Hi, we need a bench liquid handling system for assay labs that copy, dilute and wash 96-well plates all day. It should have 96 syringes that fill and empty together, two plates loaded at once, its own needle wash, and one extra channel for nanolitre shots into any single well of a standard plate. That channel takes its sample from a 0.5 ml tube. Each syringe must dose from 0.1 to 100 µl. I'd like a full fill or empty inside 5 seconds, and the two plates swapped under the needles inside 2.

Plates have the ANSI/SLAS footprint, up to 44 mm high and 0.5 kg each. The needles must get within about a millimetre of the floor of a 41 mm deep well. The wash has to cover everything that such a block wets when it is filled to 4 mm under its rim. It goes under a 600 mm shelf, and the whole set must stay under 45 kg and split up for carrying. Labs have 100 to 240 V sockets, house air and a PC with serial ports. Buffers will get spilled, and that must never reach the mains. One button has to cut every drive. A broken syringe must be replaceable on the bench without throwing away the other 95.

We expect about 200 sets a year. It's a premium instrument: repeatable doses and long life come before unit cost, but I don't want big tooling bills at that volume. Processes and suppliers are up to you.

---

## What 96 seals and 0.1 µl demand

I allow 2 N of drag per plunger seal, so a full stroke needs 96 × 2 = 192 N. A 1.46 mm bore gives 1.67 mm² × 60 mm = 100 µl. The smallest dose is then only 0.06 mm of travel, so play and bending in the head matter more than strength.

A 44 mm block must pass under the needles and then rise until they almost touch its wells' floors. The stage with two full plates comes to about 7.4 kg (estimate), or 73 N on the lift.

## What moves, and where the wash goes

| Choice | Taken | Alternative | Why it loses |
|---|---|---|---|
| Plate under needles | Fixed head, X/Y stage on a lift | Head on a gantry | The glass, the 192 N drive and its motor all travel, over a bridge that spans both plates |
| Wash place | Basin in the lift tray, under the needles | Third station on the deck | At 150 mm pitch the deck grows from 357 to 507 mm and X travel from 180 to 330 mm |
| Plunger motor | Beside the screw, 2:1 belt | In line, as on the lift | The motor's end would stand 129 mm above the housing's foot: 461 + 129 = 590 mm, which leaves 10 mm for the roof and the gap under the shelf |
| Syringe | 1.46 mm bore, 60 mm stroke | 2.06 mm bore, 30 mm stroke | Each motor step doses twice as much |

To wash, the deck parks forward, clear of the head, and the lift raises the whole stage until the needles dip into the basin. An optical switch at the parked end tells the controller when the lift may pass its working height.

## Keeping 96 barrels still without clamping glass

The barrels stand on a comb-shaped lower plate and reach up into seats in the upper plate. Each has 0.2 mm of axial play, and each plunger head has 0.15 mm under its cap. That 0.35 mm is worth 0.6 µl, so a 2 mm prime stroke takes it up before every dose.

The comb's fingers are 5.6 × 6 mm and carry 16 N each. As plain cantilevers they would sag about 0.08 mm at the rear barrels, or 0.14 µl. A groove in the head's back carries their tips and takes most of that away. The front bar that joins them still bends by up to about 0.1 mm (estimate) over its 110 mm span; the prime stroke takes that up with the play.

To change one syringe, take off the needle guide (four shoulder screws), swing the latch down, draw the comb 95 mm forward and pull that barrel off its plunger. The others hang on their seals.

The needle guide rides up on whatever the lift brings. At the working height a 44 mm block lifts it 40.5 of its 42 mm. A hand on the deck would lift it too, and meet 96 needles with the lift's drive behind it, 600 N at its peak. That need is missed: the stage must have a clear guard whose switch opens all three drive relays. Its door, the hoses' way out, its weight and its bench space are still to be worked out.

## Force on each axis

| Axis | Needed | Given | Drive |
|---|---|---|---|
| Plungers | 192 N | 500 N, 15 mm/s | NEMA 23, 2:1 belt, Tr12x2 |
| Lift | 73 N plus friction | 300 N, 30 mm/s | NEMA 23, Tr12x2 |
| Stage Y | about 4 N at 1 m/s², plus drag | 50 N, 100 mm/s | NEMA 17, Tr8x8 |
| Stage X | about 3 N at 1 m/s², plus drag | 45 N, 120 mm/s | NEMA 17, 1:1 belt, Tr8x8 |

At 30% screw efficiency, 300 N on the lift takes 300 × 0.002 / (2π × 0.3) = 0.32 N m from a 0.9 N m motor. The 2 mm lead locks itself, so neither vertical axis needs a brake. One full plunger step is 2 / (2 × 200) = 0.005 mm, or 0.008 µl.

The plungers push 141 mm in front of their screw: 192 × 0.141 = 27 N m, which over two pairs of blocks 63 mm apart is about 215 N a block, small against the 4.6 kN dynamic rating (catalogue) of these 15 mm ball rails.

## A wash that covers the wet length

At the working height the tips stand 3.5 mm above the plate's seat, so a block filled to 40 mm wets 36.5 mm of needle. In the basin they hang 35 mm under the weir. One fill pump, at an estimated 1.1 L/min, raises the water about 2.3 mm over the 92 mm weir and covers 37 mm. The wash therefore has to run, not stand.

Three peristaltic heads do the filling and draining. Their tubes are the only wetted parts and can be changed.

## The single channel

Beside the head, an air cylinder lowers a small valve by 50 mm, and the stage steps wells, tube and rinse block under it. A syringe pump meters the dose. Its glass and valve stand outside a gasketed window, away from the mains.

## Making 200 sets a year

| Pieces | Material | Process |
|---|---|---|
| Frame, carriages, head plates, stage | aluminium 6061-T6 | milled from plate, anodised |
| Tower covers, shutters, dispenser panels | aluminium 5052-H32 | laser, bent where needed |
| Pump case | steel DC01 | laser, bent, powder coated |
| Front shell | ABS V0 | sheet formed over one tool, then routed |
| Bezel, keys, side blocks, nozzle column | PA12 | powder printed, painted |
| Basin; rinse block, tube holder | PP; acetal | milled |
| Head posts, latch rod | stainless steel 303 | turned |
| Dispenser posts | aluminium 6063-T6 | extruded, sawn |

Injection tools would not pay back here. Forming needs only one raised tool and asks for 1.5° of draft. One carriage serves both vertical axes, turned over for the plungers. Rails, screws, motors, syringes, pump heads, supplies and the stop button are bought.

## Leads and hoses that follow the stage

Motor and sensor leads hang in a slack loop for the lift, then roll in loops between cleats for Y and clips for X, with 8 mm of moving strand left at the end of travel. The basin's hoses turn left under the stage and lie loose on the bench, from where the lift draws them up.

## Building and servicing it

Rails and drives go on the upright, which is then dowelled to the base. The shell follows, then the head through its slot, the plungers one by one, and the complete stage. The rear panel with its electronics and the two rear covers close the tower. Earth wires have enough slack to take the covers off.

## Check against the brief

| Target | Verdict |
|---|---|
| 0.1 to 100 µl | Range met: 12 steps to 60 mm; accuracy at 0.1 µl, repeatability and life to be tested |
| Fill in 5 s | Met: 62 mm up and 2 mm back at 15 mm/s, 4.3 s |
| Swap in 2 s | Met for the sideways move: 150 mm at 120 mm/s, about 1.4 s with ramps. Missed from well floor to well floor: the lift adds 45.5 / 30 = 1.5 s each way, 4.4 s in all. Question to the buyer: must the 2 s include both lift strokes? That leaves 0.6 s for 91 mm, over 150 mm/s, and takes a steeper screw with a brake, whose fit in the 24 mm between the lift's motor and the plunger screw is still to be checked |
| Two plates, ANSI/SLAS footprint | Met: two nests, with pockets of 128.4 × 86.2 mm for plates of up to 128.26 × 85.98 mm, the standard's largest |
| 44 mm plates | Met: 5 mm clear under the guide |
| Deep-well floor | Met by the dimensions: tips 0.5 mm above the floor of a 41 mm well; the stage's sag adds to that and is to be tested |
| 0.5 kg a plate | Met on drive force; sag of the overhung stage to be tested |
| Wash length | 37 mm against 36.5 with a pump running, on an estimated flow and less the stage's sag; to be tested, and the weir raised if it falls short |
| Single channel, any well | Reach met in the right nest only; 0.5 ml tube met: the tip stops 2 mm above the floor of its seat; nanolitre accuracy to be tested |
| 600 mm shelf | Met: 524 mm |
| 45 kg, splits up | About 38 kg (estimate) without the guard, in tower, pump module, dispenser and stop box; to be weighed |
| Mains, air, serial ports | Met but for an air regulator: 100 to 240 V inlet and serial socket on each case, and an air port on the dispenser. The nozzle's cylinder works at 2 bar, so house air needs a regulator, which isn't in the model yet |
| One stop button | Met: three contacts open three relays that feed all drives |
| Spills | Liquid parts stand outside the dispenser case, and the pump cover laps its wall; to be tested. A spill can run down the pump module's face onto its rockers, so the lowest one switches the 24 V lead and leaves the mains to the inlet's own switch at the back. Still open: the tower's covers meet in a 0.4 mm gap above its supply, and the dispenser's vent holes and the pump module's fan face the stage. The gap needs a lapped strip, and the openings need splash hoods |
| One syringe replaceable | Met, with the guide off |
| Cost and tooling | Not costed; the larger tools are the shell's forming tool and the posts' extrusion die |

The trade-offs, with what stays open:
- The nozzle cannot reach the left nest. Question to the buyer: is the right one enough? If not, X travel must grow by about 140 mm.
- The side cases stand clear of the moving deck, so the set takes nearly a metre of bench plus hoses, not counting the guard.
- The steppers have no encoders, so lost steps show only at the next homing. Wrong doses could pass unseen until then, so the plungers' motor must get one.
- The 2 mm bearing caps aren't shown to hold the 192 N dosing load, as their screws already bend them over bearings that stand 0.3 mm proud. They would bend if either vertical drive ran at its peak force (600 N on the lift, 900 N on the plungers) onto its lower stop. A home switch acts 1.5 mm before each, but can fail: thicker caps must be sized for peak force and preload before release.

The model below has no guard yet, and I won't release it without one. The lift's screw stays as drawn until the buyer answers.

design.py (build123d, millimetres) builds the pieces and their assembly, and ends with product, the parts list, where each made piece names the folder of its shop programs. Part 1 of 5:

FILE: design.py
"""A 96-syringe pipetting robot with its two-position stage, wash pump module, nanolitre dispenser and stop box."""
import functools
import math

from build123d import *


UP, DOWN, FRONT, REAR, LEFT, RIGHT = (0, 0, 1), (0, 0, -1), (0, -1, 0), (0, 1, 0), (-1, 0, 0), (1, 0, 0)
CUT = Mode.SUBTRACT


def grid(us, vs):
    return [(u, v) for u in us for v in vs]


def corners(du, dv, u=0, v=0):
    return grid((u - du, u + du), (v - dv, v + dv))


def around(centres, pattern):
    return [(u + a, v + b) for u, v in centres for a, b in pattern]


def row(count, pitch, middle=0):
    return [middle + pitch * (k - (count - 1) / 2) for k in range(count)]


def at_x(x, points):
    return [(x, u, v) for u, v in points]


def at_y(y, points):
    return [(u, y, v) for u, v in points]


def at_z(z, points):
    return [(u, v, z) for u, v in points]


# ---------------------------------------------------------------- sizes
# Metric screws: pitch, tap drill, clearance hole, counterbore
PITCH = {2.5: 0.45, 3: 0.5, 4: 0.7, 5: 0.8, 6: 1}
CORE = {2.5: 2.05, 3: 2.5, 4: 3.3, 5: 4.2, 6: 5}
CLEAR = {2.5: 2.9, 3: 3.4, 4: 4.5, 5: 5.5, 6: 6.6}
SPOT = {3: 6.2, 4: 8, 5: 9.5, 6: 11}
SHEET, BEND_R = 1.5, 1.5  # all bent cases
CLINCH_HOLE, STUD_HOLE, STANDOFF_L, BOARD_T = 4.2, 4, 8, 1.6
LEAD_IN, PIN_PRESS, JOURNAL_PRESS, BELT_SET = 0.5, 0.02, 0.006, 1.5  # chamfer of seats; interference of dowels and of ground journals (k5); slide of a belt's motor
DOWEL_IN, PIN_SLIP = 5, 0.02  # a locating dowel is pressed this deep into one piece, and slips into the other

# Microplate to ANSI/SLAS 1 and 4: footprint and 96 wells
PLATE_L, PLATE_W, WELL_PITCH = 127.76, 85.48, 9
WELLS = grid(row(12, WELL_PITCH), row(8, WELL_PITCH))

# Travel of the axes from where they stand to their hard stops; a flag breaks its beam OVERTRAVEL before the stop
PLUNGER_RANGE, LIFT_RANGE, Y_RANGE, X_RANGE, NOZZLE_STROKE, GUIDE_RISE, OVERTRAVEL = (-2, 64), (-1.5, 120), (-21, 96), (-25, 155), 50, 42, 1.5
FULL_DOSE, PRIME, WASH_LIFT = 60, 2, 118  # a prime stroke takes up the barrels' play; in the wash the needles stand 35 under the weir

# Tower frame
FOOT_H, BASE_T, BASE_HALF, BASE_FRONT, BASE_REAR = 8, 12, 122, -55, 298
BASE_TOP = FOOT_H + BASE_T
TOWER_FEET = grid((-110, 110), (-41, 284))
UPRIGHT_Y, UPRIGHT_T, UPRIGHT_HALF, UPRIGHT_TOP, RAIL_SEAT = 99, 12, 90, 496, 1
UPRIGHT_BACK, UPRIGHT_MID = UPRIGHT_Y + UPRIGHT_T, UPRIGHT_Y + UPRIGHT_T / 2
UPRIGHT_BOLTS, UPRIGHT_DOWELS = (-72, -18, 18, 72), (-36, 36)
GUSSET_X, GUSSET_T, GUSSET_L, GUSSET_H = 81, 10, 135, 380
GUSSET_FOOT_BOLTS, GUSSET_EDGE_BOLTS = (30, 115), (30, 225, 365)
LOOM_HOLES = [(76, 478), (0, 33)]
BASIN_POCKET = 7  # the wash basin dips into the base while the lift is down

# Both vertical axes: 15 mm ball rails, Tr12x2 screw, NEMA 23 stepper
RAIL_X, Z_RAIL_L, LONG_RAIL_L, RAIL_PITCH, RAIL_H, GUIDE_H = 55, 200, 230, 40, 10, 16
RAIL_FOOT = UPRIGHT_Y + RAIL_SEAT
LIFT_RAIL_Z, PLUNGER_RAIL_Z = 153, 392
BLOCK_HOLES = corners(12.5, 10)
CARRIAGE_HALF, CARRIAGE_H, CARRIAGE_T, CARRIAGE_NOTCH = 85, 105, 10, 7.5
CARRIAGE_Y = RAIL_FOOT - GUIDE_H - CARRIAGE_T
LIFT_Z, PLUNGER_Z = 95, 347
CARRIAGE_BLOCKS = corners(RAIL_X, 31.5)
FLAG_X, SENSOR_EARS = 79, 9
ARM_HALF, ARM_T, ARM_H = 41, 12, 66
ARM_Y = CARRIAGE_Y - ARM_T
ARM_BOLTS, ARM_DOWELS, ARM_FOOT_BOLTS, ARM_FOOT_DOWELS = corners(33, 21), [(-25, 0), (25, 0)], (-18, 0, 18), (-36, 36)
NUT_DROP, NUT_BLOCK_HALF, NUT_BLOCK_H = 32.5, 19, 24
NUT_BLOCK_BOLTS, NUT_BOLTS = corners(11, 6), corners(9, 9)
SCREW_Y, SCREW_LEAD, LIFT_THREAD_L, PLUNGER_THREAD_L, JOURNAL_L = 141, 2, 158, 108, 48
HOUSING_HALF, HOUSING_H, HOUSING_BOLTS = 22, 24, corners(13, 6)
BEARING_W, SHIM_T, BEARING_PROUD = 7, 0.5, 0.3  # the outer rings and their shim stand proud of the housing, so that the cap always clamps them
BEARING_TOP = HOUSING_H + BEARING_PROUD
BEARING_Z, BEARING_CAP_T, BEARING_CAP_SCREWS, BEARING_LIP, PRESS = BEARING_TOP - 2 * BEARING_W - SHIM_T, 2, grid((-16.5, 16.5), (0,)), 18.5, 0.01
LIFT_HOUSING_Z, PLUNGER_HOUSING_Z = 200, 461
NEMA23, NEMA23_BOLTS, NEMA23_PILOT = 56.4, corners(23.57, 23.57), 38.1  # NEMA 23 face
MOTOR_PLATE_T, MOTOR_PLATE_BOLTS = 8, (-16, 16)
LIFT_MOTOR_Z, PLUNGER_MOTOR_Z, BELT_CENTRES, BELT_Z = 273, 475, 51.6, 497
TOWER_SENSORS = [(-FLAG_X, LIFT_Z + LIFT_RANGE[0]), (-FLAG_X, LIFT_Z + LIFT_RANGE[1]), (FLAG_X, PLUNGER_Z + PLUNGER_RANGE[0])]
LOWER_SHUTTER_SCREWS = [(-37, 2), (-13, 2), (0, -2.5), (13, 2), (37, 2)]
UPPER_SHUTTER_SCREWS = [(-28, -28.5), (28, -28.5)]

# Front shell, panel and rear covers
FACE_Y, SHELL_REAR, SHELL_T, SHELL_BOTTOM, SHELL_TOP = 55, 150, 3, 20.5, 517
BAND_HALF, SHELL_HALF, WAIST_Z, FLANK_R, WING_SWEEP, WING_R = 77, 124.5, 130, 3100, 13, 22
CROWN_HALF, CROWN_R, DRAFT = 48, 300, 1.5
DRAFT_SLOPE = math.tan(math.radians(DRAFT))
ROOF = Pos(0, FACE_Y, SHELL_TOP) * Rot(DRAFT, 0, 0)  # the shell's top rises to the rear
ROOF_Z = SHELL_TOP + (UPRIGHT_MID - FACE_Y) * DRAFT_SLOPE
SLOT_HALF, SLOT_BOTTOM, SLOT_TOP = 46, 28, 387
SHELL_POSTS, SPACER_L = grid((-RAIL_X, RAIL_X), (30, 278)), RAIL_FOOT - FACE_Y - SHELL_T
TOP_SCREWS = grid((-30, 30), (UPRIGHT_MID,))
POD_X, POD_Z, POD_Y, POD_HALF, POD_DRAFT, RUN_KEY_Z = 90, 181, 53, 12.5, 25, 212
GLUE_GAP, ROOF_PLAY = 0.3, 0.35  # the formed shell's outer face is not tooled, and comes out up to 0.4 full
SIDE_PEGS, PEG_HOLE = grid((104,), (80, 125)), 5.2
PANEL_HALF, PANEL_Z, PANEL_PROUD, PANEL_TILT, PANEL_WALL = 78, 432, 23, 11, 2.5
PANEL_FACE = Plane(origin=(0, -PANEL_PROUD, 0), x_dir=RIGHT, z_dir=(0, -math.cos(math.radians(PANEL_TILT)), math.sin(math.radians(PANEL_TILT))))
DISPLAY_V, DISPLAY_W, DISPLAY_H = 46, 77, 25
SOFT_KEYS, ARROW_KEYS, KEY_W = grid(row(4, 25), (12,)), grid((-58, 58), (DISPLAY_V,)), 21
SOFT_KEY_H, ARROW_KEY_H, KEY_TRAVEL = 8, 13, 0.3
KEY_BOARD_DEPTH, KEY_BOARD_V, KEY_BOARD = 13, 38, (128, 62)
KEY_BOARD_HOLES = corners(58, 26.5)
PANEL_PEGS, PANEL_SCREWS = (grid((-70.5, 70.5), (z,)) for z in (10, 71))  # a driver reaches the screws over the upright's shoulders
COVER_LINE = [(BASE_HALF, FOOT_H + 1), (BASE_HALF, 212), (110.5, 370), (95.5, 513)]  # inside of the rear covers
COVER_TOP = COVER_LINE[-1][1]
COVER_BASE_SCREWS = grid((170, 270), (FOOT_H + BASE_T / 2,))
FLANGE_L, FLANGE_SCREW = 18, 11
COVER_SIDE_SCREW, COVER_TOP_SCREW = (BASE_REAR - FLANGE_SCREW, 190), (30, BASE_REAR - FLANGE_SCREW)
COVER_PROP, PROP_L = (189, 200), BASE_HALF - GUSSET_X - GUSSET_T / 2  # a spacer ties each cover to its gusset
REAR_BASE_SCREWS = grid((-80, 0, 80), (FOOT_H + BASE_T / 2,))

# Boards and what the rear panels carry
CONTROLLER, DRIVER, SWITCHER, BOARD_INSET = (130, 90), (110, 76), (120, 66), 4
CONTROLLER_PLUGS = {"serial": (-44, -37), "driver 1": (-27, -37), "driver 2": (-5, -37), "motors 1": (17, -36), "motors 2": (30, -36), "supply": (45, -36),
                    "stop": (45, 37), "keys": (10, 37), "stage": (-58, -19), "home": (-58, 2), "run": (-58, 19)}
DRIVER_PLUGS = {"motor 1": (-26, 30), "motor 2": (26, 30), "supply": (0, 30), "signals": (0, -31)}
DRIVER_TRIMMERS = [(-22, -14), (30, -14)]  # on the board's back, set through the rear panel
# Under both chips an aluminium bar leads a driver board's heat to the rear panel, through an insulating pad on one side and paste on the other
HEAT_BAR, HEAT_BAR_SCREWS, HEAT_BOARD_SCREWS = (94, 20, 6), grid((-35, 0, 35), (0,)), grid((-43, -8.5, 8.5, 43), (0,))
HEAT_PAD_T = STANDOFF_L - SHEET - HEAT_BAR[2]
SWITCHER_PLUGS = {"supply": (20, -26), "serial": (-54, 12), "switches": (18, 27), "stop": (44, 27), "syringe": (-54, -10),
                  **{f"output {k}": (x, -26) for k, x in enumerate(row(4, 14, -21), 1)}}
KEY_PLUG, DISPLAY_HEADER = (38, 20), (-21.5, 15.25)
SUPPLY, SUPPLY_SCREWS = (159, 97, 30), [(-39, 0), (39, 0)]
INLET_CUT, DSUB_CUT = (27.5, 47.5), (18.6, 10)  # IEC 60320 C14 module, DE-9
DSUB_SCREWS, UNC_4_40 = [(-12.5, 0), (12.5, 0)], (2.85, 0.635)  # the screw locks of a D-sub: places, diameter and pitch
TOWER_CONTROLLER, TOWER_DRIVERS, TOWER_SUPPLY = (0, 415), [(0, 315), (0, 225)], (0, 128)
EARTH_BAR, EARTH_BAR_HOLES, EARTH_WAYS, EARTH_WAY_Z = (70, 9, 8), grid((-30.5, 30.5), (0,)), row(8, 6.5), 3.5  # one on the floor of each mains case
TOWER_BAR, COVER_EARTH = (39, 205), (215, 45)
TOWER_INLET, TOWER_EARTH, TOWER_DSUB, TOWER_GLAND = (95, 51), (55, 45), (-20, 50), (-100, 50)
TOWER_LINKS, GLAND_HOLE = grid((-76, -52), (50,)), 12.2  # sockets that pass the stop button on to the two side cases

# Syringe head
HEAD_HALF, HEAD_FRONT, HEAD_REAR, BACK_T = 63, -46, 40, 12
CHEEK_T, EAR_T, EAR_HALF = 8, 6, 75
LOWER_Z, LOWER_T, GROOVE, LOWER_PLAY, COMB_SLOT, LOWER_DRAW = 198.5, 6, 3, 0.2, 3.4, 95
MIDDLE_Z, MIDDLE_T, UPPER_Z, UPPER_T = 228.5, 4, 288, 7
DRIVE_T, CAP_T, CAP_HALF = 13, 6, 48
CAP_Z = PLUNGER_Z - ARM_H / 2
DRIVE_Z = CAP_Z - DRIVE_T
CAP_SCREWS = grid(row(5, 28.5), (-42, 42)) + grid((-57, 57), (0,))
POST_X = HEAD_HALF - CHEEK_T / 2
HEAD_POSTS, POST_D, POST_PILOT = grid((-POST_X, POST_X), (-41.5, 35)), 5, 1
PLATE_DOWEL_Y, CHEEK_DOWEL_Z = -5, 215.5
GUIDE_Z, GUIDE_T, GUIDE_EAR_T, GUIDE_POST_X, GUIDE_POST_YS = 143, 8, 4, 69.5, (-40, 34)
GUIDE_POSTS = grid((-GUIDE_POST_X, GUIDE_POST_X), GUIDE_POST_YS)
GUIDE_RELIEF, GUIDE_REAR, GUIDE_POST_L = (104, 72, 2.5), HEAD_REAR - 1, 50
GUIDE_STEP_Y = -36  # the guide's thick middle rises behind the latch rod, so it stands back from the front edge
CHEEK_Z = GUIDE_Z + GUIDE_EAR_T + GUIDE_RISE  # the cheeks stop the guide; a 44 mm block at the working height lifts it 40.5
# Two close bushes on one diagonal steer the guide's 5 mm posts, with 0.18 of play a side against the needles' 0.37; the open two only carry it
BUSH_D, BUSH_PRESS, BUSH_LEAD, BUSH_FLANGE_D, CLOSE_BORE, OPEN_BORE = 8, 0.05, 0.3, 10, 5.4, 6
BUSH_FLANGE_T = GUIDE_POST_L - GUIDE_RISE - EAR_T
CHEEK_BOLT_ZS, SHIELD_SCREWS = (193.7, 210), grid((-30, 22), (221,))
ROD_Y, ROD_Z, ROD_D, ROD_HALF, LATCH_HEEL = -41, 194, 6, 60.3, 4.2
ROD_SCREW_XS, ROD_GROOVE = (-57.5, 57.5), (4.6, 3.2)  # the groove's root and width
LATCH_OPEN = 45 + math.degrees(math.asin((LOWER_Z - ROD_Z) / math.hypot(LATCH_HEEL, LATCH_HEEL)))  # its square corner meets the lower plate
MOUNT_HALF, MOUNT_Z, MOUNT_H = 38.5, 276.5, 29  # between the rails' blocks and the ends of both carriages' travel
MOUNT_BOLTS, MOUNT_DOWELS, HEAD_DOWELS = corners(34, 9), [(-20, 0), (20, 0)], [(-20, 8), (20, -8)]
BARREL_D, BORE_D, NEEDLE_D, NEEDLE_TIP, ROD_HOLE = 7.5, 1.46, 0.46, 143, 2.6  # 100 microlitres in 60 mm
BARREL_PLAY = 0.2
BARREL_Z, BARREL_SEAT = LOWER_Z + LOWER_T, 4
TIP_Z, TIP_L, BUTTON_H = BARREL_Z + 3.2, 4, 3  # at the hard stop the tips are 1 above the barrels' ends
BUTTON_PLAY = 0.15  # the cap clamps no plunger's head; the prime stroke takes this up with the barrels' play
SHIELD_T, SHIELD_FRONT, SHIELD_Z, SHIELD_H = 2, -55, LOWER_Z + LOWER_T + 1, 92.5  # the lower plate draws out under it

# Single nozzle
COLUMN_X, COLUMN_Y, COLUMN_Z, COLUMN_D, COLUMN_H, COLUMN_EARS = 108, -27, 225, 23, 160, (-17, 17)
BRACKET_T, BRACKET_BOLTS, NOSE_L = 5, grid((-11, 7), (212,)), 10
CLAMP_Z, CLAMP_H, CLAMP_HALF, CLAMP_SLIT, NOZZLE_TIP, REED_Z = 202, 9, 7.5, 0.8, 160.5, 72  # let down, the tip stands 2 over a plate 14.35 high
NOZZLE_OFFSET, CLAMP_SCREW_Y = -23, -29  # while the head works, the nozzle stands before the nests and clears whatever they hold
VALVE_D, CLAMP_PLAY, CLAMP_RELIEF_Y, CLAMP_RELIEF_D = 6, 0.02, -9, 2.5  # the slit runs on behind the valve, so that 50 N at the screw shuts the jaws
NOZZLE_AT = (COLUMN_X, COLUMN_Y + NOZZLE_OFFSET)
P_CLIP_BORE, P_CLIP_T, P_CLIP_W, P_CLIP_REACH = 7.5, 1.2, 9.5, 10  # on the right cover; it holds the nozzle's lead and tubes above the deck's sweep
P_CLIP_R = P_CLIP_BORE / 2 + P_CLIP_T

# Stage. The saddle and the deck are drawn about the line of the nests
NEST_Y, NEST_XS, NEST_T, NEST_WALL, LOCATOR_H, LOCATOR_LEAD = -91, (-136, 14), 4, 2.8, 8, 2
NEST_POCKET, NEST_SCREWS = (128.4, 86.2), [(-48, 21), (48, 21), (-55, -28), (55, -28), (58, -16)]  # takes the largest plate of ANSI/SLAS 1, 128.26 x 85.98
TRAY_Z, TRAY_T, TRAY_HALF, TRAY_FRONT, STAGE_REAR, POST_Y = 50, 12, 68, -192, 54, -183
POST_L, POST_THREAD = TRAY_Z + 6, 14
STAGE_BASE_T, STAGE_BASE_FRONT = 8, -150
STAGE_BASE_Z = TRAY_Z - STAGE_BASE_T
TRAY_SCREWS, TRAY_DOWELS = grid((-61, 61), (-138, -60)) + grid((-62.5, 62.5), (25,)), grid((-62, 62), (-5,))
BARB_THREAD = 12  # two diameters in plastics
BASIN_HALF, BASIN_YS, BASIN_DEPTH, BASIN_RIM, BATH = 56, (-48, 38), 46, 3, (106, 70)  # heights count from the tray's top
WEIR_Z, BATH_FLOOR, SUMP_Z, GUTTER_Z, GUTTER_YS = -2, -40, -44, -37, (-46, -37)  # the weir passes both fill pumps below the rim
FILL_PORT, DRAIN_PORT, OVERFLOW_PORT, OVERFLOW_Y, OVERFLOW_THREAD = (36, -27), (18, -40.9), (-21, -29.5), -54, (14, 2)
PORT_NOTCH = (-37, 44), -67  # the barbs rise through it when the basin is lifted out
OVERFLOW_BEND_R, OVERFLOW_LANE, DRAIN_LANE, FILL_LANE = 60, -128, -141, -152  # the basin's hoses turn left side by side, in bends of four diameters
Y_RAIL_XS, Y_RAIL_Y = (-88, 122), -66
Y_RAIL_SCREWS = grid(Y_RAIL_XS, row(6, RAIL_PITCH, Y_RAIL_Y))[1:]
Y_DATUMS = grid((Y_RAIL_XS[1] + 9,), (-150, 30))  # the right rail is pushed against these pins, and the left one is set by the saddle
Y_BLOCKS = grid(Y_RAIL_XS, (-46, 8))
NEMA17, NEMA17_BOLTS, NEMA17_PILOT, NEMA17_L = 42, corners(15.5, 15.5), 22, 34  # NEMA 17 face
Y_SCREW_X, Y_SCREW_Z, Y_MOTOR_Y, Y_BRACKET_T, Y_BRACKET_BOLTS, STAGE_LEAD = 90, 32, -94, 8, (-28, 28), 8
Y_NUT_Y, Y_NUT_T, Y_NUT_BOLTS, Y_NUT_SCREWS = 36, 10, [(-8, 0), (8, 0)], (-7, 7)
SADDLE_Z, SADDLE_T, SADDLE_LEFT, SADDLE_FRONT, SADDLE_REAR = TRAY_Z + GUIDE_H, 6, -150, -105, 44
SADDLE_TOP = SADDLE_Z + SADDLE_T
X_RAIL_YS, X_RAIL_L, X_RAIL_X, X_GUIDE_H = (-74, 31), 275, -62.5, 10
X_RAIL_HOLES = row(13, 20)  # MGN9 rail, tapped M4
X_DATUMS = grid((-170, 45), (X_RAIL_YS[0] - 6,))  # the front rail is pushed against these pins, and the rear one is set by the blocks
X_BLOCKS, X_BLOCK_HOLES = grid((-25, 34), X_RAIL_YS), corners(5, 7.5)
X_SCREW_Y, X_SCREW_Z, X_THREAD_L, X_NUT_X, X_NUT_SCREWS = -19, 75, 216, -108, [(0, -7.5), (0, 7.5)]
X_PLATE_T, X_BELT_CENTRES, X_PLATE_SCREWS, X_END_T, X_END_SCREWS, X_BELT_X = 6, 31, (-17, 17), 8, (-16, 16), -163
Y_BUFFER, X_BUFFER, BUFFER_D, BUFFER_L, PIN_SEAT = (-48, -62), (-65, -95), 8, 13.5, 4.5
Y_FLAG, X_FLAG = (-22, -56), (30, -47)
Y_SENSOR, X_SENSOR = (Y_FLAG[0], NEST_Y + Y_FLAG[1] + Y_RANGE[0]), (X_FLAG[0] + X_RANGE[0], X_FLAG[1])  # the lift runs past its working height only while the Y beam is broken
BASE_BUSH, CLEAT_AT, CLEAT_H, CLEAT_REACH, LEAD_PITCH = (36, -112), (-68, -28), 9.5, 14, 3.2
# Two leads roll in an upright loop from the stage base to the saddle, and one in a flat loop from there to the deck.
# A loop's bend moves half as far as its slide, and LOOP_SPARE of the moving strand is left at the travel's end
LOOP_X, LOOP_SPARE = -110, 8
BASE_CLEAT, SADDLE_CLEAT = (LOOP_X + CLEAT_REACH, -104), (LOOP_X - CLEAT_REACH, -50)
SADDLE_CLIP, DECK_CLIP, CLIP_H, CLIP_REACH = (-133, -38), (-198, -56), 6, 5
DECK_Z, DECK_T, DECK_XS, DECK_YS = SADDLE_TOP + X_GUIDE_H, 8, (-203, 154), (-125, 46)
DECK_TOP, DECK_PLUG = DECK_Z + DECK_T, (93, -19)
BAR_XS, BAR_YS, BAR_H, BAR_SCREWS = (-198, 82), (-83, -46), 11, grid((-190, 76), (-65,))
BAR_TEE_HALF, BAR_TEE_YS = 20, (46.2, 49)
WASH_AT, WASH_SIZE, WASH_SCREWS, WASH_PORT, CHIMNEY_DEPTH = (130, 18), (32, 40, 35), grid((20.5,), (-13, 13)), (6.5, 11), 18.5
HOLDER_AT, HOLDER_SCREWS, HOLDER_DEPTH = (129, -12), [(3, -12), (15, 0)], 16

# Pump module, drawn about the middle of its lower front edge
PUMP_AT, PUMP_HALF, PUMP_D, PUMP_H, CASE_FOOT = (-287, -17), 75, 255, 304, 6
PUMP_ASIDE = 40  # it stands free on the bench, and is set this much further out for work
PUMP_INNER, FACE_SET = PUMP_HALF - SHEET, 0.5
PUMP_HEADS = grid((-8,), row(3, 96, 137))
HEAD_SIZE, CHANNEL_T, PUMP_BOLTS, TUBE_D, TUBE_R = 78, 26, corners(30, 30), 10, 19
TUBE_WALL, TUBE_SQUEEZE, ROLLER_D, TRACK_D = 1.6, 0.15, 12, 2 * TUBE_R + TUBE_D + 0.1  # a roller shuts the tube and squeezes both its walls by this share
ROLLER_ORBIT = (TRACK_D - ROLLER_D) / 2 - 2 * TUBE_WALL * (1 - TUBE_SQUEEZE)
GEARMOTOR_BOLTS, PUMP_PLATE_T = corners(11, 11), 6
FACE_SCREWS = grid((-63, 63), (12, 148, 293))
ROCKERS, ROCKER_CUT = grid((51,), (30, 176, 219, 262)), (12, 27)
CASE_SCREW_ZS = (40, 154, 268)
CASE_SCREWS = grid((FACE_SET + SHEET + FLANGE_SCREW, PUMP_D - FACE_SET - SHEET - FLANGE_SCREW), CASE_SCREW_ZS)
# Each angle is screwed to the other's free edge: the cover's lip laps over the left wall, and the floor's flange stands inside the right one
SEAM_YS, FLOOR_FLANGE_YS = row(3, 90, PUMP_D / 2), (23, PUMP_D - 23)
LIP_SCREWS, FLOOR_SCREWS = (grid(SEAM_YS, (z,)) for z in (PUMP_H - FLANGE_SCREW, FLANGE_SCREW))
PUMP_FEET = corners(55, 100, 0, PUMP_D / 2)
FAN_AT, FAN_BOLTS = (165, 70), corners(35.75, 35.75)
PUMP_SUPPLY, PUMP_BOARD, PUMP_INLET, PUMP_EARTH, PUMP_DSUB, PUMP_LINK = (150, 170), (0, 200), (-40, 45), (-5, 30), (35, 45), (20, 75)
PUMP_BAR_AT, FACE_EARTH, HOOD_EARTH, PLATE_EARTH = (-5, 160), (FLANGE_SCREW, 75), (225, 130), (35, 65)
BAR_T, BAR_W, BAR_RISE = 2, 20, 3

# Dispenser box, drawn about the middle of its underside
BOX_AT, BOX_HALF, BOX_LID_T, BOX_POST, BOX_POST_H, BOX_R = (237, 58), 100, 9, 18, 194, 10
BOX_ASIDE = 210  # it stands free on the bench, and is set this much further out for work
BOX_PANEL_T, BOX_LIP, BOX_SLOT = 2, 1.5, 4
BOX_PANEL_ROOM = 0.5  # over the panels, so that the lid seats on the sawn posts
BOX_BOLTS, BOX_FEET = corners(BOX_HALF - 10, BOX_HALF - 10), corners(72, 72)
RINSE_PUMP, BOX_LAMP = (51, 163), (-55, 25)
# Mains and supply keep to the left of the box, and no liquid enters it
BOX_SUPPLY, BOX_VALVE, VALVE_SCREWS, BOX_BAR = (-34, 7.5), (66, 55), [(0, -14), (0, 14)], (52, -65)
BOX_SYRINGE, SYRINGE_SCREWS, SYRINGE_STROKE = (-8, 20), grid((-30, 30), (10, 123)), 30
SYRINGE_WINDOW, WINDOW_Z, GASKET_SET, GASKET_W, GASKET_T, GASKET_GROOVE = (38, 119), 66.5, 1.5, 5, 1.5, 1.2  # the gasket is squeezed by a fifth
BOX_BOARD, BOX_INLET, BOX_EARTH, BOX_DSUB = (-10, 145), (-58, 62), (-22, 50), (-15, 95)
BOX_PORTS, BOX_GLAND, BOX_LINK = grid((40, 65), (65,)), (65, 97), (28, 95)
LID_EARTH, SIDE_EARTH, WET_SIDE_EARTH, FRONT_EARTH = (0, 88), (0, 60), (60, 60), (-70, 50)

# Stop box
STOP_AT, STOP_TURN, STOP_SIZE, STOP_SEAM, STOP_H, STOP_SCREWS = (-279.5, -270), 4, 66, 32, 52, corners(27, 27)


# ---------------------------------------------------------------- features
def facing(points, out):
    """Places whose z axis points along out."""
    return [Plane(origin=p, x_dir=REAR if out[0] else RIGHT, z_dir=out).location for p in points]


def block(xs, ys, zs, mode=Mode.ADD):
    with Locations((sum(xs) / 2, sum(ys) / 2, sum(zs) / 2)):
        Box(abs(xs[1] - xs[0]), abs(ys[1] - ys[0]), abs(zs[1] - zs[0]), mode=mode)


def outline(points, radius=0):
    """A polygon with its corners rounded."""
    with BuildSketch() as sketch:
        Polygon(*points, align=None)
        if radius:
            fillet(sketch.vertices(), radius)
    return sketch.sketch


def pad(us, vs, radius=0):
    """A rectangle between two pairs of limits."""
    return outline([(min(us), min(vs)), (max(us), min(vs)), (max(us), max(vs)), (min(us), max(vs))], radius)


def centred(width, height, radius=0, at=(0, 0)):
    return pad((at[0] - width / 2, at[0] + width / 2), (at[1] - height / 2, at[1] + height / 2), radius)


def slotted(width, travel, at, turn=0):
    with BuildSketch() as sketch:
        with Locations(at):
            SlotOverall(width + travel, width, rotation=turn)
    return sketch.sketch


def along_x(sketch, x0, x1, mode=Mode.ADD):
    """Extrudes a sketch drawn in y and z."""
    extrude(Plane.YZ.offset(x0) * sketch, amount=x1 - x0, dir=RIGHT, mode=mode)


def along_y(sketch, y0, y1, mode=Mode.ADD):
    """Extrudes a sketch drawn in x and z."""
    extrude(Plane.XZ.offset(-y0) * sketch, amount=y1 - y0, dir=REAR, mode=mode)


def along_z(sketch, z0, z1, mode=Mode.ADD):
    extrude(Plane.XY.offset(z0) * sketch, amount=z1 - z0, dir=UP, mode=mode)


def turned(profile, mode=Mode.ADD):
    """Revolves (radius, z) points about z."""
    revolve(Plane.XZ * outline(profile), Axis.Z, mode=mode)


def round_bar(d, z0, z1, at=((0, 0),), mode=Mode.ADD):
    with Locations(*at_z((z0 + z1) / 2, at)):
        Cylinder(d / 2, abs(z1 - z0), mode=mode)


def studs(points, out, d, height):
    with Locations(*facing(points, out)):
        Cylinder(d / 2, height, align=(Align.CENTER, Align.CENTER, Align.MIN))


def hexagon(across_flats, z0, z1, mode=Mode.ADD):
    reach = across_flats / math.sqrt(3)
    along_z(outline([(reach * math.cos(k * math.pi / 3), reach * math.sin(k * math.pi / 3)) for k in range(6)]), z0, z1, mode)


def holes(points, out, d, depth):
    """Plain holes into the face that looks along out."""
    with Locations(*facing(points, out)):
        Cylinder(d / 2, depth, align=(Align.CENTER, Align.CENTER, Align.MAX), mode=CUT)


def cones(points, out, mouth, d):
    with Locations(*facing(points, out)):
        Cone(d / 2, mouth / 2, (mouth - d) / 2, align=(Align.CENTER, Align.CENTER, Align.MAX), mode=CUT)


def seats(points, out, d, depth):
    """Reamed or bored holes with a lead-in; a reamer's drill runs a little deeper."""
    holes(points, out, d, depth)
    if d < 8:
        holes(points, out, round(d - 0.2, 1), depth + 1)
    cones(points, out, d + 2 * LEAD_IN, d)


def tapped(points, out, m, depth):
    """Blind threads; the tap drill runs three pitches deeper."""
    holes(points, out, m, depth)
    holes(points, out, CORE[m], depth + 3 * PITCH[m])


def dowel_seats(points, out, d):
    seats(points, out, d - PIN_PRESS, DOWEL_IN)


def dowel_holes(points, out, d, depth=DOWEL_IN + 0.5):
    seats(points, out, d + PIN_SLIP, depth)


def edge_dowel_holes(points, out, d, depth=DOWEL_IN + 1.5):
    """Reamed in a jig, as deep as they are drilled."""
    holes(points, out, d + PIN_SLIP, depth)
    cones(points, out, d + PIN_SLIP + 2 * LEAD_IN, d + PIN_SLIP)


def counterbored(points, out, m, depth, sink=None):
    holes(points, out, CLEAR[m], depth)
    holes(points, out, SPOT[m], sink or m + 0.5)


def countersunk(points, out, m, depth):
    holes(points, out, CLEAR[m], depth)
    cones(points, out, 2.24 * m, CLEAR[m])


def bent_section(line, t=SHEET, r=BEND_R):
    """The section of a bent sheet: line is one face with sharp corners, and the metal lies to its left."""
    near = [Vector(*p) for p in line]
    ways = [(b - a).normalized() for a, b in zip(near, near[1:])]
    sides = [Vector(-w.Y, w.X) for w in ways]
    far = [p + (a + b) * t / (1 + a.dot(b)) for p, a, b in zip(near, sides[:1] + sides, sides + sides[-1:])]
    with BuildSketch() as sketch:
        Polygon(*near, *far[::-1], align=None)
        for k in range(1, len(near) - 1):
            inner, outer = (far[k], near[k]) if ways[k - 1].cross(ways[k]).Z > 0 else (near[k], far[k])
            fillet(sketch.vertices().sort_by_distance(outer)[0], r + t)
            fillet(sketch.vertices().sort_by_distance(inner)[0], r)
    return sketch.sketch


def board_holes(size, at=(0, 0)):
    return corners(size[0] / 2 - BOARD_INSET, size[1] / 2 - BOARD_INSET, *at)


def service_cutouts(inlet, dsub, boards, y, t):
    """A rear panel's openings: mains inlet, serial socket and the boards' standoffs."""
    along_y(centred(*INLET_CUT, 1, inlet), y, y + t, CUT)
    along_y(centred(*DSUB_CUT, 2, dsub), y, y + t, CUT)
    holes(at_y(y, around([dsub], DSUB_SCREWS)), FRONT, 3.1, t)
    holes(at_y(y, boards), FRONT, CLINCH_HOLE, t)


def vent_slots(centres, y, t):
    with Locations(*facing(at_y(y + t, centres), REAR)):
        with Locations((0, 0, -t)):
            add(extrude(centred(30, 3.2, 1.5), t, mode=Mode.PRIVATE), mode=CUT)


# ---------------------------------------------------------------- tower frame
def make_base():
    with BuildPart() as base:
        block((-BASE_HALF, BASE_HALF), (BASE_FRONT, BASE_REAR), (0, BASE_T))
        fillet(base.edges().filter_by(Axis.Z).group_by(Axis.Y)[0], 14)
        along_z(pad((Y_SCREW_X - 14, Y_SCREW_X + 14), (BASE_FRONT - 10, FACE_Y - 2), 6.5), BASE_T - 3, BASE_T, CUT)  # the Y nut passes here
        along_z(pad((-BASIN_HALF - 3, BASIN_HALF + 3), (BASE_FRONT - 10, BASIN_YS[1] + 3), 6.5), BASE_T - BASIN_POCKET, BASE_T, CUT)
        counterbored(at_z(0, grid(UPRIGHT_BOLTS, (UPRIGHT_MID,))), DOWN, 6, BASE_T)
        counterbored(at_z(0, grid((-GUSSET_X, GUSSET_X), [UPRIGHT_BACK + y for y in GUSSET_FOOT_BOLTS])), DOWN, 5, BASE_T)
        seats(at_z(BASE_T, grid(UPRIGHT_DOWELS, (UPRIGHT_MID,))), UP, 5 - PIN_PRESS, 8)
        holes(at_z(0, TOWER_FEET + around([TOWER_BAR], EARTH_BAR_HOLES)), DOWN, 4, BASE_T)
        side_screws = [(y, z - FOOT_H) for y, z in COVER_BASE_SCREWS]
        tapped(at_x(BASE_HALF, side_screws), RIGHT, 3, 8)
        tapped(at_x(-BASE_HALF, side_screws), LEFT, 3, 8)
        tapped(at_y(BASE_REAR, [(x, z - FOOT_H) for x, z in REAR_BASE_SCREWS]), REAR, 3, 8)
    return base.part


def rail_screws():
    return grid((-RAIL_X, RAIL_X), row(6, RAIL_PITCH, LIFT_RAIL_Z) + row(5, RAIL_PITCH, PLUNGER_RAIL_Z))


def drive_bolts():
    """Screws through the upright: in holes, into the bearing housings and the lift's motor plate; in slots, into the plungers' motor plate."""
    housings = around([(0, z + HOUSING_H / 2) for z in (LIFT_HOUSING_Z, PLUNGER_HOUSING_Z)], HOUSING_BOLTS)
    plates = around([(0, LIFT_MOTOR_Z - MOTOR_PLATE_T / 2), (-BELT_CENTRES, PLUNGER_MOTOR_Z + MOTOR_PLATE_T / 2)], grid(MOTOR_PLATE_BOLTS, (0,)))
    return housings + plates[:2], plates[2:]


def make_upright():
    """Its heights are those above the bench. The ends of its two windows are the carriages' hard stops."""
    with BuildPart() as upright:
        tab = round(ROOF_Z - SHELL_T - UPRIGHT_T / 2 * DRAFT_SLOPE - 0.05, 1)
        right = [(UPRIGHT_HALF, BASE_TOP), (UPRIGHT_HALF, UPRIGHT_TOP), (40, UPRIGHT_TOP), (40, tab)]
        along_y(outline(right + [(-x, z) for x, z in right[::-1]], 5), 0, UPRIGHT_T)
        for x in (-RAIL_X, RAIL_X):
            block((x - 7.55, x + 7.55), (0, RAIL_SEAT), (0, tab), CUT)
        for middle, (low, high) in ((LIFT_Z - NUT_DROP, LIFT_RANGE), (PLUNGER_Z + NUT_DROP, PLUNGER_RANGE)):
            along_y(pad((-24.5, 24.5), (middle + low - NUT_BLOCK_H / 2, middle + high + NUT_BLOCK_H / 2), 5), 0, UPRIGHT_T, CUT)
        holes(at_y(0, around([(0, LIFT_Z), (0, PLUNGER_Z)], ARM_BOLTS)), FRONT, 11, UPRIGHT_T)  # for the driver
        holes(at_y(0, LOOM_HOLES), FRONT, 14, UPRIGHT_T)
        holes(at_y(0, rail_screws()), FRONT, 3, UPRIGHT_T)
        holes(at_y(0, SHELL_POSTS), FRONT, 4, UPRIGHT_T)
        holes(at_y(0, around(TOWER_SENSORS, grid((0,), (-SENSOR_EARS, SENSOR_EARS)))), FRONT, 3, UPRIGHT_T)
        counterbored(at_y(0, drive_bolts()[0]), FRONT, 4, UPRIGHT_T)
        for bolt in drive_bolts()[1]:  # the plunger belt is tensioned here
            along_y(slotted(CLEAR[4], BELT_SET, bolt), 0, UPRIGHT_T, CUT)
            along_y(slotted(SPOT[4], BELT_SET, bolt), 0, 4.5, CUT)
        counterbored(at_y(0, grid((-GUSSET_X, GUSSET_X), [BASE_TOP + z for z in GUSSET_EDGE_BOLTS])), FRONT, 5, UPRIGHT_T)
        holes(at_y(0, around([(0, MOUNT_Z)], MOUNT_BOLTS)), FRONT, CLEAR[5], UPRIGHT_T)
        seats(at_y(0, around([(0, MOUNT_Z)], MOUNT_DOWELS)), FRONT, 5.02, UPRIGHT_T)
        tapped(at_z(BASE_TOP, grid(UPRIGHT_BOLTS, (UPRIGHT_T / 2,))), DOWN, 6, 13)
        edge_dowel_holes(at_z(BASE_TOP, grid(UPRIGHT_DOWELS, (UPRIGHT_T / 2,))), DOWN, 5, 10)
        tapped(at_z(tab, [(x, y - UPRIGHT_Y) for x, y in TOP_SCREWS]), UP, 4, 10)
    return upright.part


def make_gusset():
    with BuildPart() as gusset:
        along_x(outline([(0, 0), (GUSSET_L, 0), (GUSSET_L, 45), (28, GUSSET_H), (0, GUSSET_H)], 2), -GUSSET_T / 2, GUSSET_T / 2)
        along_x(outline([(28, 30), (112, 30), (28, 290)], 10), -GUSSET_T / 2, GUSSET_T / 2, CUT)
        holes([(GUSSET_T / 2, COVER_PROP[0] - UPRIGHT_BACK, COVER_PROP[1] - BASE_TOP)], RIGHT, 4, GUSSET_T)
        tapped(at_z(0, grid((0,), GUSSET_FOOT_BOLTS)), DOWN, 5, 12)
        tapped(at_y(0, grid((0,), GUSSET_EDGE_BOLTS)), FRONT, 5, 12)
    return gusset.part


def make_carriage():
    """The lift's carriage; turned on its head it is the plungers'."""
    with BuildPart() as carriage:
        along_y(centred(2 * CARRIAGE_HALF, CARRIAGE_H, 5), 0, CARRIAGE_T)
        along_y(pad((-MOUNT_HALF - 1, MOUNT_HALF + 1), (CARRIAGE_H / 2 - CARRIAGE_NOTCH, CARRIAGE_H), 4.5), 0, CARRIAGE_T, CUT)  # takes the head mount at full lift
        counterbored(at_y(0, around(CARRIAGE_BLOCKS, BLOCK_HOLES)), FRONT, 3, CARRIAGE_T, 5.5)
        counterbored(at_y(0, around([(0, -NUT_DROP)], NUT_BLOCK_BOLTS)), FRONT, 4, CARRIAGE_T)
        holes(at_y(0, ARM_BOLTS), FRONT, CLEAR[5], CARRIAGE_T)
        dowel_seats(at_y(0, ARM_DOWELS), FRONT, 4)
        seats([(-FLAG_X, CARRIAGE_T, 0)], REAR, 3 - PIN_PRESS, 6)
    return carriage.part


def make_arm_bracket():
    """Joins a carriage to the lift tray or the drive plate, and carries the shutter."""
    with BuildPart() as bracket:
        along_y(centred(2 * ARM_HALF, ARM_H, 2), 0, ARM_T)
        holes(at_y(0, ARM_BOLTS), FRONT, 5, ARM_T)
        tapped(at_y(0, LOWER_SHUTTER_SCREWS + UPPER_SHUTTER_SCREWS), FRONT, 3, 6)
        tapped(at_z(-ARM_H / 2, grid(ARM_FOOT_BOLTS, (ARM_T / 2,))), DOWN, 5, 12)
        dowel_holes(at_y(ARM_T, ARM_DOWELS), REAR, 4)
        edge_dowel_holes(at_z(-ARM_H / 2, grid(ARM_FOOT_DOWELS, (ARM_T / 2,))), DOWN, 4)
    return bracket.part


def make_nut_block():
    reach = SCREW_Y - CARRIAGE_Y - CARRIAGE_T
    with BuildPart() as nut_block:
        along_z(pad((-NUT_BLOCK_HALF, NUT_BLOCK_HALF), (-reach, NUT_BLOCK_HALF), 2), 0, NUT_BLOCK_H)
        seats([(0, 0, 0)], DOWN, 18, NUT_BLOCK_H)
        tapped(at_z(0, NUT_BOLTS), DOWN, 3, 9)
        tapped(at_y(-reach, around([(0, NUT_BLOCK_H / 2)], NUT_BLOCK_BOLTS)), FRONT, 4, 11)
    return nut_block.part


def make_bearing_housing():
    """Two 608 bearings lie in one bore, between its shoulder and the cap; a shim parts their outer rings, and the lock nut draws the inner ones together."""
    reach = SCREW_Y - UPRIGHT_BACK
    with BuildPart() as housing:
        along_z(pad((-HOUSING_HALF, HOUSING_HALF), (-reach, 18), 2), 0, HOUSING_H)
        holes([(0, 0, 0)], DOWN, BEARING_LIP, HOUSING_H)
        seats([(0, 0, HOUSING_H)], UP, 22 - PRESS, HOUSING_H - BEARING_Z)
        tapped(at_z(HOUSING_H, BEARING_CAP_SCREWS), UP, 3, 8)
        tapped(at_y(-reach, around([(0, HOUSING_H / 2)], HOUSING_BOLTS)), FRONT, 4, 11)
    return housing.part


def make_bearing_cap():
    with BuildPart() as cap:
        along_z(centred(2 * HOUSING_HALF - 1, 30, 3), 0, BEARING_CAP_T)
        holes([(0, 0, 0)], DOWN, BEARING_LIP, BEARING_CAP_T)
        holes(at_z(0, BEARING_CAP_SCREWS), DOWN, CLEAR[3], BEARING_CAP_T)
    return cap.part


def make_motor_plate():
    reach = SCREW_Y - UPRIGHT_BACK
    with BuildPart() as plate:
        along_z(pad((-28.5, 28.5), (-reach, 28.5), 2), 0, MOTOR_PLATE_T)
        seats([(0, 0, 0)], DOWN, NEMA23_PILOT + 0.1, MOTOR_PLATE_T)
        holes(at_z(0, NEMA23_BOLTS), DOWN, 4, MOTOR_PLATE_T)
        tapped(at_y(-reach, grid(MOTOR_PLATE_BOLTS, (MOTOR_PLATE_T / 2,))), FRONT, 4, 10)
    return plate.part


# ---------------------------------------------------------------- covers
def shutter(zs, screws):
    with BuildPart() as sheet:
        along_y(pad((-SLOT_HALF + 3, SLOT_HALF - 3), zs, 1), -SHEET, 0)
        holes(at_y(-SHEET, screws), FRONT, CLEAR[3], SHEET)
    return sheet.part


def make_lower_shutter():
    return shutter((-12, ARM_H / 2), LOWER_SHUTTER_SCREWS)


def make_upper_shutter():
    return shutter((0.2 - ARM_H / 2, 35), UPPER_SHUTTER_SCREWS)


def flank(z):
    """Half the shell's width at a height: upright below the waist, one long arc above it."""
    return SHELL_HALF - max(z - WAIST_Z, 0) ** 2 / (2 * FLANK_R)


def crown(inset=0):
    """The front outline that arches the top: flat in the middle, falling to the sides."""
    top, half = -inset, SHELL_HALF + 10
    with BuildSketch() as sketch:
        with BuildLine():
            Line((-CROWN_HALF, top), (CROWN_HALF, top))
            fall = (half - CROWN_HALF) ** 2 / (2 * CROWN_R)
            TangentArc((CROWN_HALF, top), (half, top - fall), tangent=(1, 0))
            TangentArc((-CROWN_HALF, top), (-half, top - fall), tangent=(-1, 0))
            Polyline((half, top - fall), (half, -600), (-half, -600), (-half, top - fall))
        make_face()
    return sketch.sketch


def shell_section(z, inset, rear):
    side = lambda y: flank(z) - inset - (SHELL_REAR - y) * DRAFT_SLOPE
    half, front = side(FACE_Y + WING_SWEEP), FACE_Y + inset
    slope = WING_SWEEP / (half + inset - BAND_HALF)
    band = BAND_HALF - inset * math.tan(math.atan(slope) / 2)
    right = [(band, front), (half, front + (half - band) * slope), (side(rear), rear)]
    with BuildSketch() as sketch:
        Polygon(*right, *[(-x, y) for x, y in right[::-1]], align=None)
        fillet(sketch.vertices().group_by(Axis.Y)[1], WING_R - inset)
    return Plane.XY.offset(z) * sketch.sketch


def pod(inset):
    """The swelling that carries a run switch."""
    depth, front, shift = 26, POD_Y + inset, inset * math.tan(math.radians(45 - POD_DRAFT / 2))
    flare, half, rear = depth * math.tan(math.radians(POD_DRAFT)), POD_HALF - shift, front + depth
    with BuildPart() as part:
        along_z(outline([(half, front), (half + flare, rear), (-half - flare, rear), (-half, front)]), POD_Z - 20, 320)
        along_x(outline([(front, POD_Z + shift), (rear, POD_Z + shift - flare), (rear, 310), (front + 15, 310), (front, 234)]), -30, 30, Mode.INTERSECT)
        if inset < SHELL_T:
            chamfer(part.edges().filter_by(lambda e: e.center().Y < rear - 1 and e.center().Z < 300 and abs(e.center().Z - 234) > 1), 1.6)
    return part.part


@functools.cache
def shell_body(inset=0, bottom=SHELL_BOTTOM, rear=SHELL_REAR):
    """The solid inside the shell's outer face, or inside its inner face at an inset of one wall."""
    with BuildPart() as body:
        loft([shell_section(z, inset, rear) for z in (bottom, 75, *range(WAIST_Z, 531, 80))])
        extrude(ROOF * (Plane.XZ.offset(20) * crown(inset)), amount=-150, mode=Mode.INTERSECT)
        rim = [e for e in body.edges() if e.bounding_box().min.Z > SHELL_TOP - 15 and e.bounding_box().min.Y < rear - 1 and not (abs(abs(e.center().X) - CROWN_HALF) < 0.1 and e.length > 50)]
        fillet(rim, 5 - inset)
        swelling = pod(inset)
        with Locations((-POD_X, 0, 0), (POD_X, 0, 0)):
            add(swelling)
    return body.part


def shell_windows():
    """For the carriages' arms, for the run switches, and one behind the panel"""
    return [pad((-SLOT_HALF, SLOT_HALF), (SLOT_BOTTOM, SLOT_TOP), 3), pad((-65.5, 65.5), (PANEL_Z + 18, PANEL_Z + 74), 3), *(centred(17.5, 23.5, 3, (x, RUN_KEY_Z)) for x in (-POD_X, POD_X))]


def make_front_shell():
    with BuildPart() as shell:
        add(shell_body())
        add(shell_body(SHELL_T, SHELL_BOTTOM - 10, SHELL_REAR + 10), mode=CUT)
        for window in shell_windows():
            along_y(window, 40, FACE_Y + 5, CUT)
        holes(at_y(FACE_Y - 1, SHELL_POSTS), FRONT, 5, 2 * SHELL_T)
        holes(at_y(FACE_Y - 1, around([(0, PANEL_Z)], PANEL_PEGS + PANEL_SCREWS)), FRONT, CLEAR[3], 2 * SHELL_T)
        holes(at_z(ROOF_Z + 1, TOP_SCREWS), UP, 5, 2 * SHELL_T)
        for side in (-1, 1):
            holes(at_x(side * SHELL_HALF, SIDE_PEGS), (side, 0, 0), PEG_HOLE, 2 * SHELL_T)
    return shell.part


def make_top_plate():
    with BuildPart() as plate:
        along_z(pad((-CROWN_HALF, CROWN_HALF), (-38, 30), 6), 0, 3)
        holes(at_z(3, [(x, 0) for x, _ in TOP_SCREWS]), UP, CLEAR[4], 3)
    return plate.part


def side_block(side):
    """The two-step block on the shell's flank, drawn about the tower's axis; its two pegs are bonded into the shell."""
    with BuildPart() as ear:
        along_x(outline([(63, 61), (118, 61), (118, 113), (63, 113)]), *sorted((side * 112, side * 131.5)))
        fillet(ear.edges(), 3.5)
        with BuildPart(mode=Mode.PRIVATE) as cap:
            along_x(outline([(61.5, 111), (120, 111), (120, 150), (92, 150), (61.5, 135)]), *sorted((side * 111, side * 133)))
            fillet(cap.edges().filter_by(lambda e: e.center().Z > 112), 3.5)
        add(cap.part)
        add(Pos(0, -2 * GLUE_GAP) * shell_body(-GLUE_GAP), mode=CUT)
        studs(at_x(side * (SHELL_HALF + 1), SIDE_PEGS), (-side, 0, 0), PEG_HOLE - 0.2, 6)
    return ear.part


def make_left_side_block():
    return side_block(-1)


def make_right_side_block():
    return side_block(1)


def on_panel(points, depth=0):
    """Places on the panel's leaning face, or that far behind it."""
    return [PANEL_FACE.location * Pos(u, v, -depth) for u, v in points]

def make_panel():
    """The beige bezel. Its origin is on the shell's face, in the middle of its lower edge."""
    height = SHELL_TOP - PANEL_Z

    def wedge(inset):
        with BuildPart() as solid:
            with BuildSketch(Plane.XZ):
                with BuildLine():
                    half = PANEL_HALF - inset
                    Polyline((-half, height - 5 - inset), (-half, inset), (half, inset), (half, height - 5 - inset))
                    ThreePointArc((half, height - 5 - inset), (0, height - inset), (-half, height - 5 - inset))
                make_face()
            extrude(amount=PANEL_PROUD + 5)
            split(bisect_by=PANEL_FACE.offset(-inset), keep=Keep.BOTTOM)
            if not inset:
                fillet(solid.edges().filter_by(lambda e: e.center().Y < -1), 2)
        return solid.part

    with BuildPart() as panel:
        add(wedge(0))
        add(wedge(PANEL_WALL), mode=CUT)
        for x, z in PANEL_PEGS + PANEL_SCREWS:
            studs([(x, 0, z)], FRONT, 8, PANEL_PROUD - z * math.tan(math.radians(PANEL_TILT)) - 1.5)
        studs(at_y(0, PANEL_PEGS), REAR, 2.8, 4)
        holes(at_y(0, PANEL_SCREWS), REAR, 2.3, 7.2)
        with Locations(*on_panel(around([(0, KEY_BOARD_V)], KEY_BOARD_HOLES), KEY_BOARD_DEPTH)):
            Cylinder(3.5, KEY_BOARD_DEPTH - 1, align=(Align.CENTER, Align.CENTER, Align.MIN))
            Cylinder(1.15, 9.5, align=(Align.CENTER, Align.CENTER, Align.MIN), mode=CUT)
        window = lambda more, depth: PANEL_FACE.offset(-depth) * centred(DISPLAY_W + more, DISPLAY_H + more, 1, (0, DISPLAY_V))
        loft([window(10, -0.1), window(5, 1.4)], mode=CUT)
        extrude(window(0, 0), amount=-PANEL_WALL - 0.5, mode=CUT)
        for keys, key_h in ((SOFT_KEYS, SOFT_KEY_H), (ARROW_KEYS, ARROW_KEY_H)):
            for key in keys:
                extrude(PANEL_FACE * centred(KEY_W + 0.7, key_h + 0.7, 2.35, key), amount=-PANEL_WALL - 0.5, mode=CUT)
        for u, _ in SOFT_KEYS:  # grooves lead from the display to the soft keys
            extrude(PANEL_FACE * pad((u - 0.6, u + 0.6), (19, 28.5)), amount=-0.6, mode=CUT)
    return panel.part


def key_cap(height):
    """Its flange lies behind the bezel, and its stem is bonded to a tactile switch's button; the socket's spare depth takes up the tolerances."""
    with BuildPart() as key:
        along_z(centred(KEY_W, height, 2), -PANEL_WALL, 2)
        fillet(key.edges().group_by(Axis.Z)[-1], 1)
        along_z(centred(KEY_W + 2, height + 3, 2), -PANEL_WALL - 1.2, -PANEL_WALL)
        round_bar(6, 5 - KEY_BOARD_DEPTH, -PANEL_WALL)
        round_bar(3.7, 5 - KEY_BOARD_DEPTH, 7.7 - KEY_BOARD_DEPTH, mode=CUT)
    return key.part


def make_soft_key():
    with BuildPart() as key:
        add(key_cap(SOFT_KEY_H))
        turned([(0, 2), (1.2, 2), (0.7, 2.6), (0, 2.6)])  # the pip that a finger finds
    return key.part


def make_arrow_key():
    return key_cap(ARROW_KEY_H)


def rear_cover(side):
    """Half of the rear cover: a flank in three facets, and the top as far as the middle"""
    line = [(side * x, z) for x, z in COVER_LINE + [(0.2, COVER_TOP)]]
    with BuildPart() as cover:
        along_y(bent_section(line[::-side]), SHELL_REAR + 0.5, BASE_REAR + SHEET)
        holes(at_x(side * (BASE_HALF + SHEET), COVER_BASE_SCREWS + [COVER_SIDE_SCREW]), (side, 0, 0), CLEAR[3], SHEET)
        holes(at_x(side * (BASE_HALF + SHEET), [COVER_PROP]), (side, 0, 0), CLEAR[4], SHEET)
        holes(at_x(side * (BASE_HALF + SHEET), [COVER_EARTH]), (side, 0, 0), STUD_HOLE, SHEET)
        holes([(side * COVER_TOP_SCREW[0], COVER_TOP_SCREW[1], COVER_TOP + SHEET)], UP, CLEAR[3], SHEET)
    return cover.part


def make_left_rear_cover():
    return rear_cover(-1)


def make_right_rear_cover():
    return rear_cover(1)


def tower_standoffs():
    return board_holes(CONTROLLER, TOWER_CONTROLLER) + [p for at in TOWER_DRIVERS for p in board_holes(DRIVER, at)]


def make_rear_panel():
    """Carries the supply and the boards; three flanges take the covers' screws"""
    notch, flange_zs = 5, (40, 208)
    right = [(x - 0.4, min(z, COVER_TOP - 0.4)) for x, z in COVER_LINE]
    with BuildPart() as panel:
        along_y(outline(right + [(-x, z) for x, z in right[::-1]]), 0, SHEET)
        fillet(panel.edges().filter_by(Axis.Y).group_by(Axis.Z)[-1], 2)
        for side in (-1, 1):
            block((side * (BASE_HALF - notch), side * BASE_HALF), (0, SHEET), (flange_zs[0] - 2, flange_zs[1] + 2), CUT)
            along_z(bent_section([(side * BASE_HALF, -FLANGE_L), (side * BASE_HALF, SHEET), (side * (BASE_HALF - notch), SHEET)][::side]), *flange_zs)
            holes([(side * BASE_HALF, -FLANGE_SCREW, COVER_SIDE_SCREW[1])], (side, 0, 0), CLINCH_HOLE, SHEET)
        block((-62, 62), (0, SHEET), (COVER_TOP - notch, COVER_TOP), CUT)
        along_x(bent_section([(SHEET, COVER_TOP - notch), (SHEET, COVER_TOP), (-FLANGE_L, COVER_TOP)]), -60, 60)
        holes(at_z(COVER_TOP, grid((-COVER_TOP_SCREW[0], COVER_TOP_SCREW[0]), (-FLANGE_SCREW,))), UP, CLINCH_HOLE, SHEET)
        service_cutouts(TOWER_INLET, TOWER_DSUB, tower_standoffs(), 0, SHEET)
        holes(at_y(0, REAR_BASE_SCREWS + around([TOWER_SUPPLY], SUPPLY_SCREWS) + around(TOWER_DRIVERS, HEAT_BAR_SCREWS)), FRONT, CLEAR[3], SHEET)
        holes(at_y(0, [TOWER_EARTH]), FRONT, STUD_HOLE, SHEET)
        holes(at_y(0, around(TOWER_DRIVERS, DRIVER_TRIMMERS)), FRONT, 6, SHEET)
        holes(at_y(0, [TOWER_GLAND] + TOWER_LINKS), FRONT, GLAND_HOLE, SHEET)
        vent_slots(grid(row(4, 38), row(3, 8, 480)) + grid((-88, 88), row(8, 8, 250)), 0, SHEET)
    return panel.part


# ---------------------------------------------------------------- syringe head
def make_head_mount():
    """Passes through the shell's slot, from the head's back to the upright"""
    depth = UPRIGHT_Y - HEAD_REAR - BACK_T
    with BuildPart() as mount:
        along_y(centred(2 * MOUNT_HALF, MOUNT_H, 3), 0, depth)
        holes(at_y(0, MOUNT_BOLTS), FRONT, CLEAR[5], depth)
        seats(at_y(0, HEAD_DOWELS), FRONT, 5 - PIN_PRESS, 8)
        seats(at_y(depth, MOUNT_DOWELS), REAR, 5 - PIN_PRESS, 8)
    return mount.part


def make_head_back():
    """Its groove carries the tips of the lower plate's fingers."""
    with BuildPart() as back:
        along_y(pad((-HEAD_HALF, HEAD_HALF), (0, MOUNT_Z + MOUNT_H / 2 - CHEEK_Z), 1), 0, BACK_T)
        along_y(pad((-53, 53), (LOWER_Z - CHEEK_Z, LOWER_Z + LOWER_T + 1 - CHEEK_Z), 3), 0, GROOVE, CUT)
        holes(at_y(BACK_T, around([(0, MOUNT_Z - CHEEK_Z)], MOUNT_BOLTS)), REAR, 5, BACK_T)
        seats(at_y(BACK_T, around([(0, MOUNT_Z - CHEEK_Z)], HEAD_DOWELS)), REAR, 5 + PIN_SLIP, BACK_T)
        holes(at_y(BACK_T, grid((-POST_X, POST_X), [z - CHEEK_Z for z in CHEEK_BOLT_ZS])), REAR, CLEAR[3], BACK_T)
        dowel_seats(at_y(0, grid((-POST_X, POST_X), (CHEEK_DOWEL_Z - CHEEK_Z,))), FRONT, 3)
    return back.part


def cheek(side):
    """Its groove holds the lower plate, and its ear guides the needle guide's posts. The origin is on its inner face."""
    height, out = MIDDLE_Z - CHEEK_Z, (side, 0, 0)
    inner = HEAD_HALF - CHEEK_T
    x = lambda distance: side * (distance - inner)
    lower = lambda points: [(y, z - CHEEK_Z) for y, z in points]
    with BuildPart() as part:
        block((0, x(HEAD_HALF)), (HEAD_FRONT, HEAD_REAR), (0, height))
        block((0, x(EAR_HALF)), (HEAD_FRONT, HEAD_REAR), (0, EAR_T))
        block((0, side * GROOVE), (HEAD_FRONT, HEAD_REAR), (LOWER_Z - CHEEK_Z, LOWER_Z + LOWER_T + 0.1 - CHEEK_Z), CUT)
        along_x(slotted(ROD_D + 0.1, 20, (ROD_Y - 10, ROD_Z + 0.05 - CHEEK_Z)), *sorted((0, x(ROD_HALF + 0.2))), CUT)  # the latch rod slides in from the front
        holes([(x(ROD_SCREW_XS[1]), ROD_Y, 0)], DOWN, CLEAR[2.5], ROD_Z - CHEEK_Z)
        seats(at_z(EAR_T, grid((x(GUIDE_POST_X),), GUIDE_POST_YS)), UP, BUSH_D, EAR_T)
        dowel_seats([(x(POST_X), PLATE_DOWEL_Y, height)], UP, 3)
        edge_dowel_holes(at_y(HEAD_REAR, lower([(x(POST_X), CHEEK_DOWEL_Z)])), REAR, 3)
        tapped(at_z(height, [(x(px), py) for px, py in HEAD_POSTS if px > 0]), UP, 3, 8)
        tapped(at_y(HEAD_REAR, lower(grid((x(POST_X),), CHEEK_BOLT_ZS))), REAR, 3, 9.5)
        holes(at_x(x(HEAD_HALF), lower(SHIELD_SCREWS)), out, 3, CHEEK_T)
        if side > 0:
            holes(at_x(x(HEAD_HALF), lower(BRACKET_BOLTS)), out, 4, CHEEK_T)
    return part.part
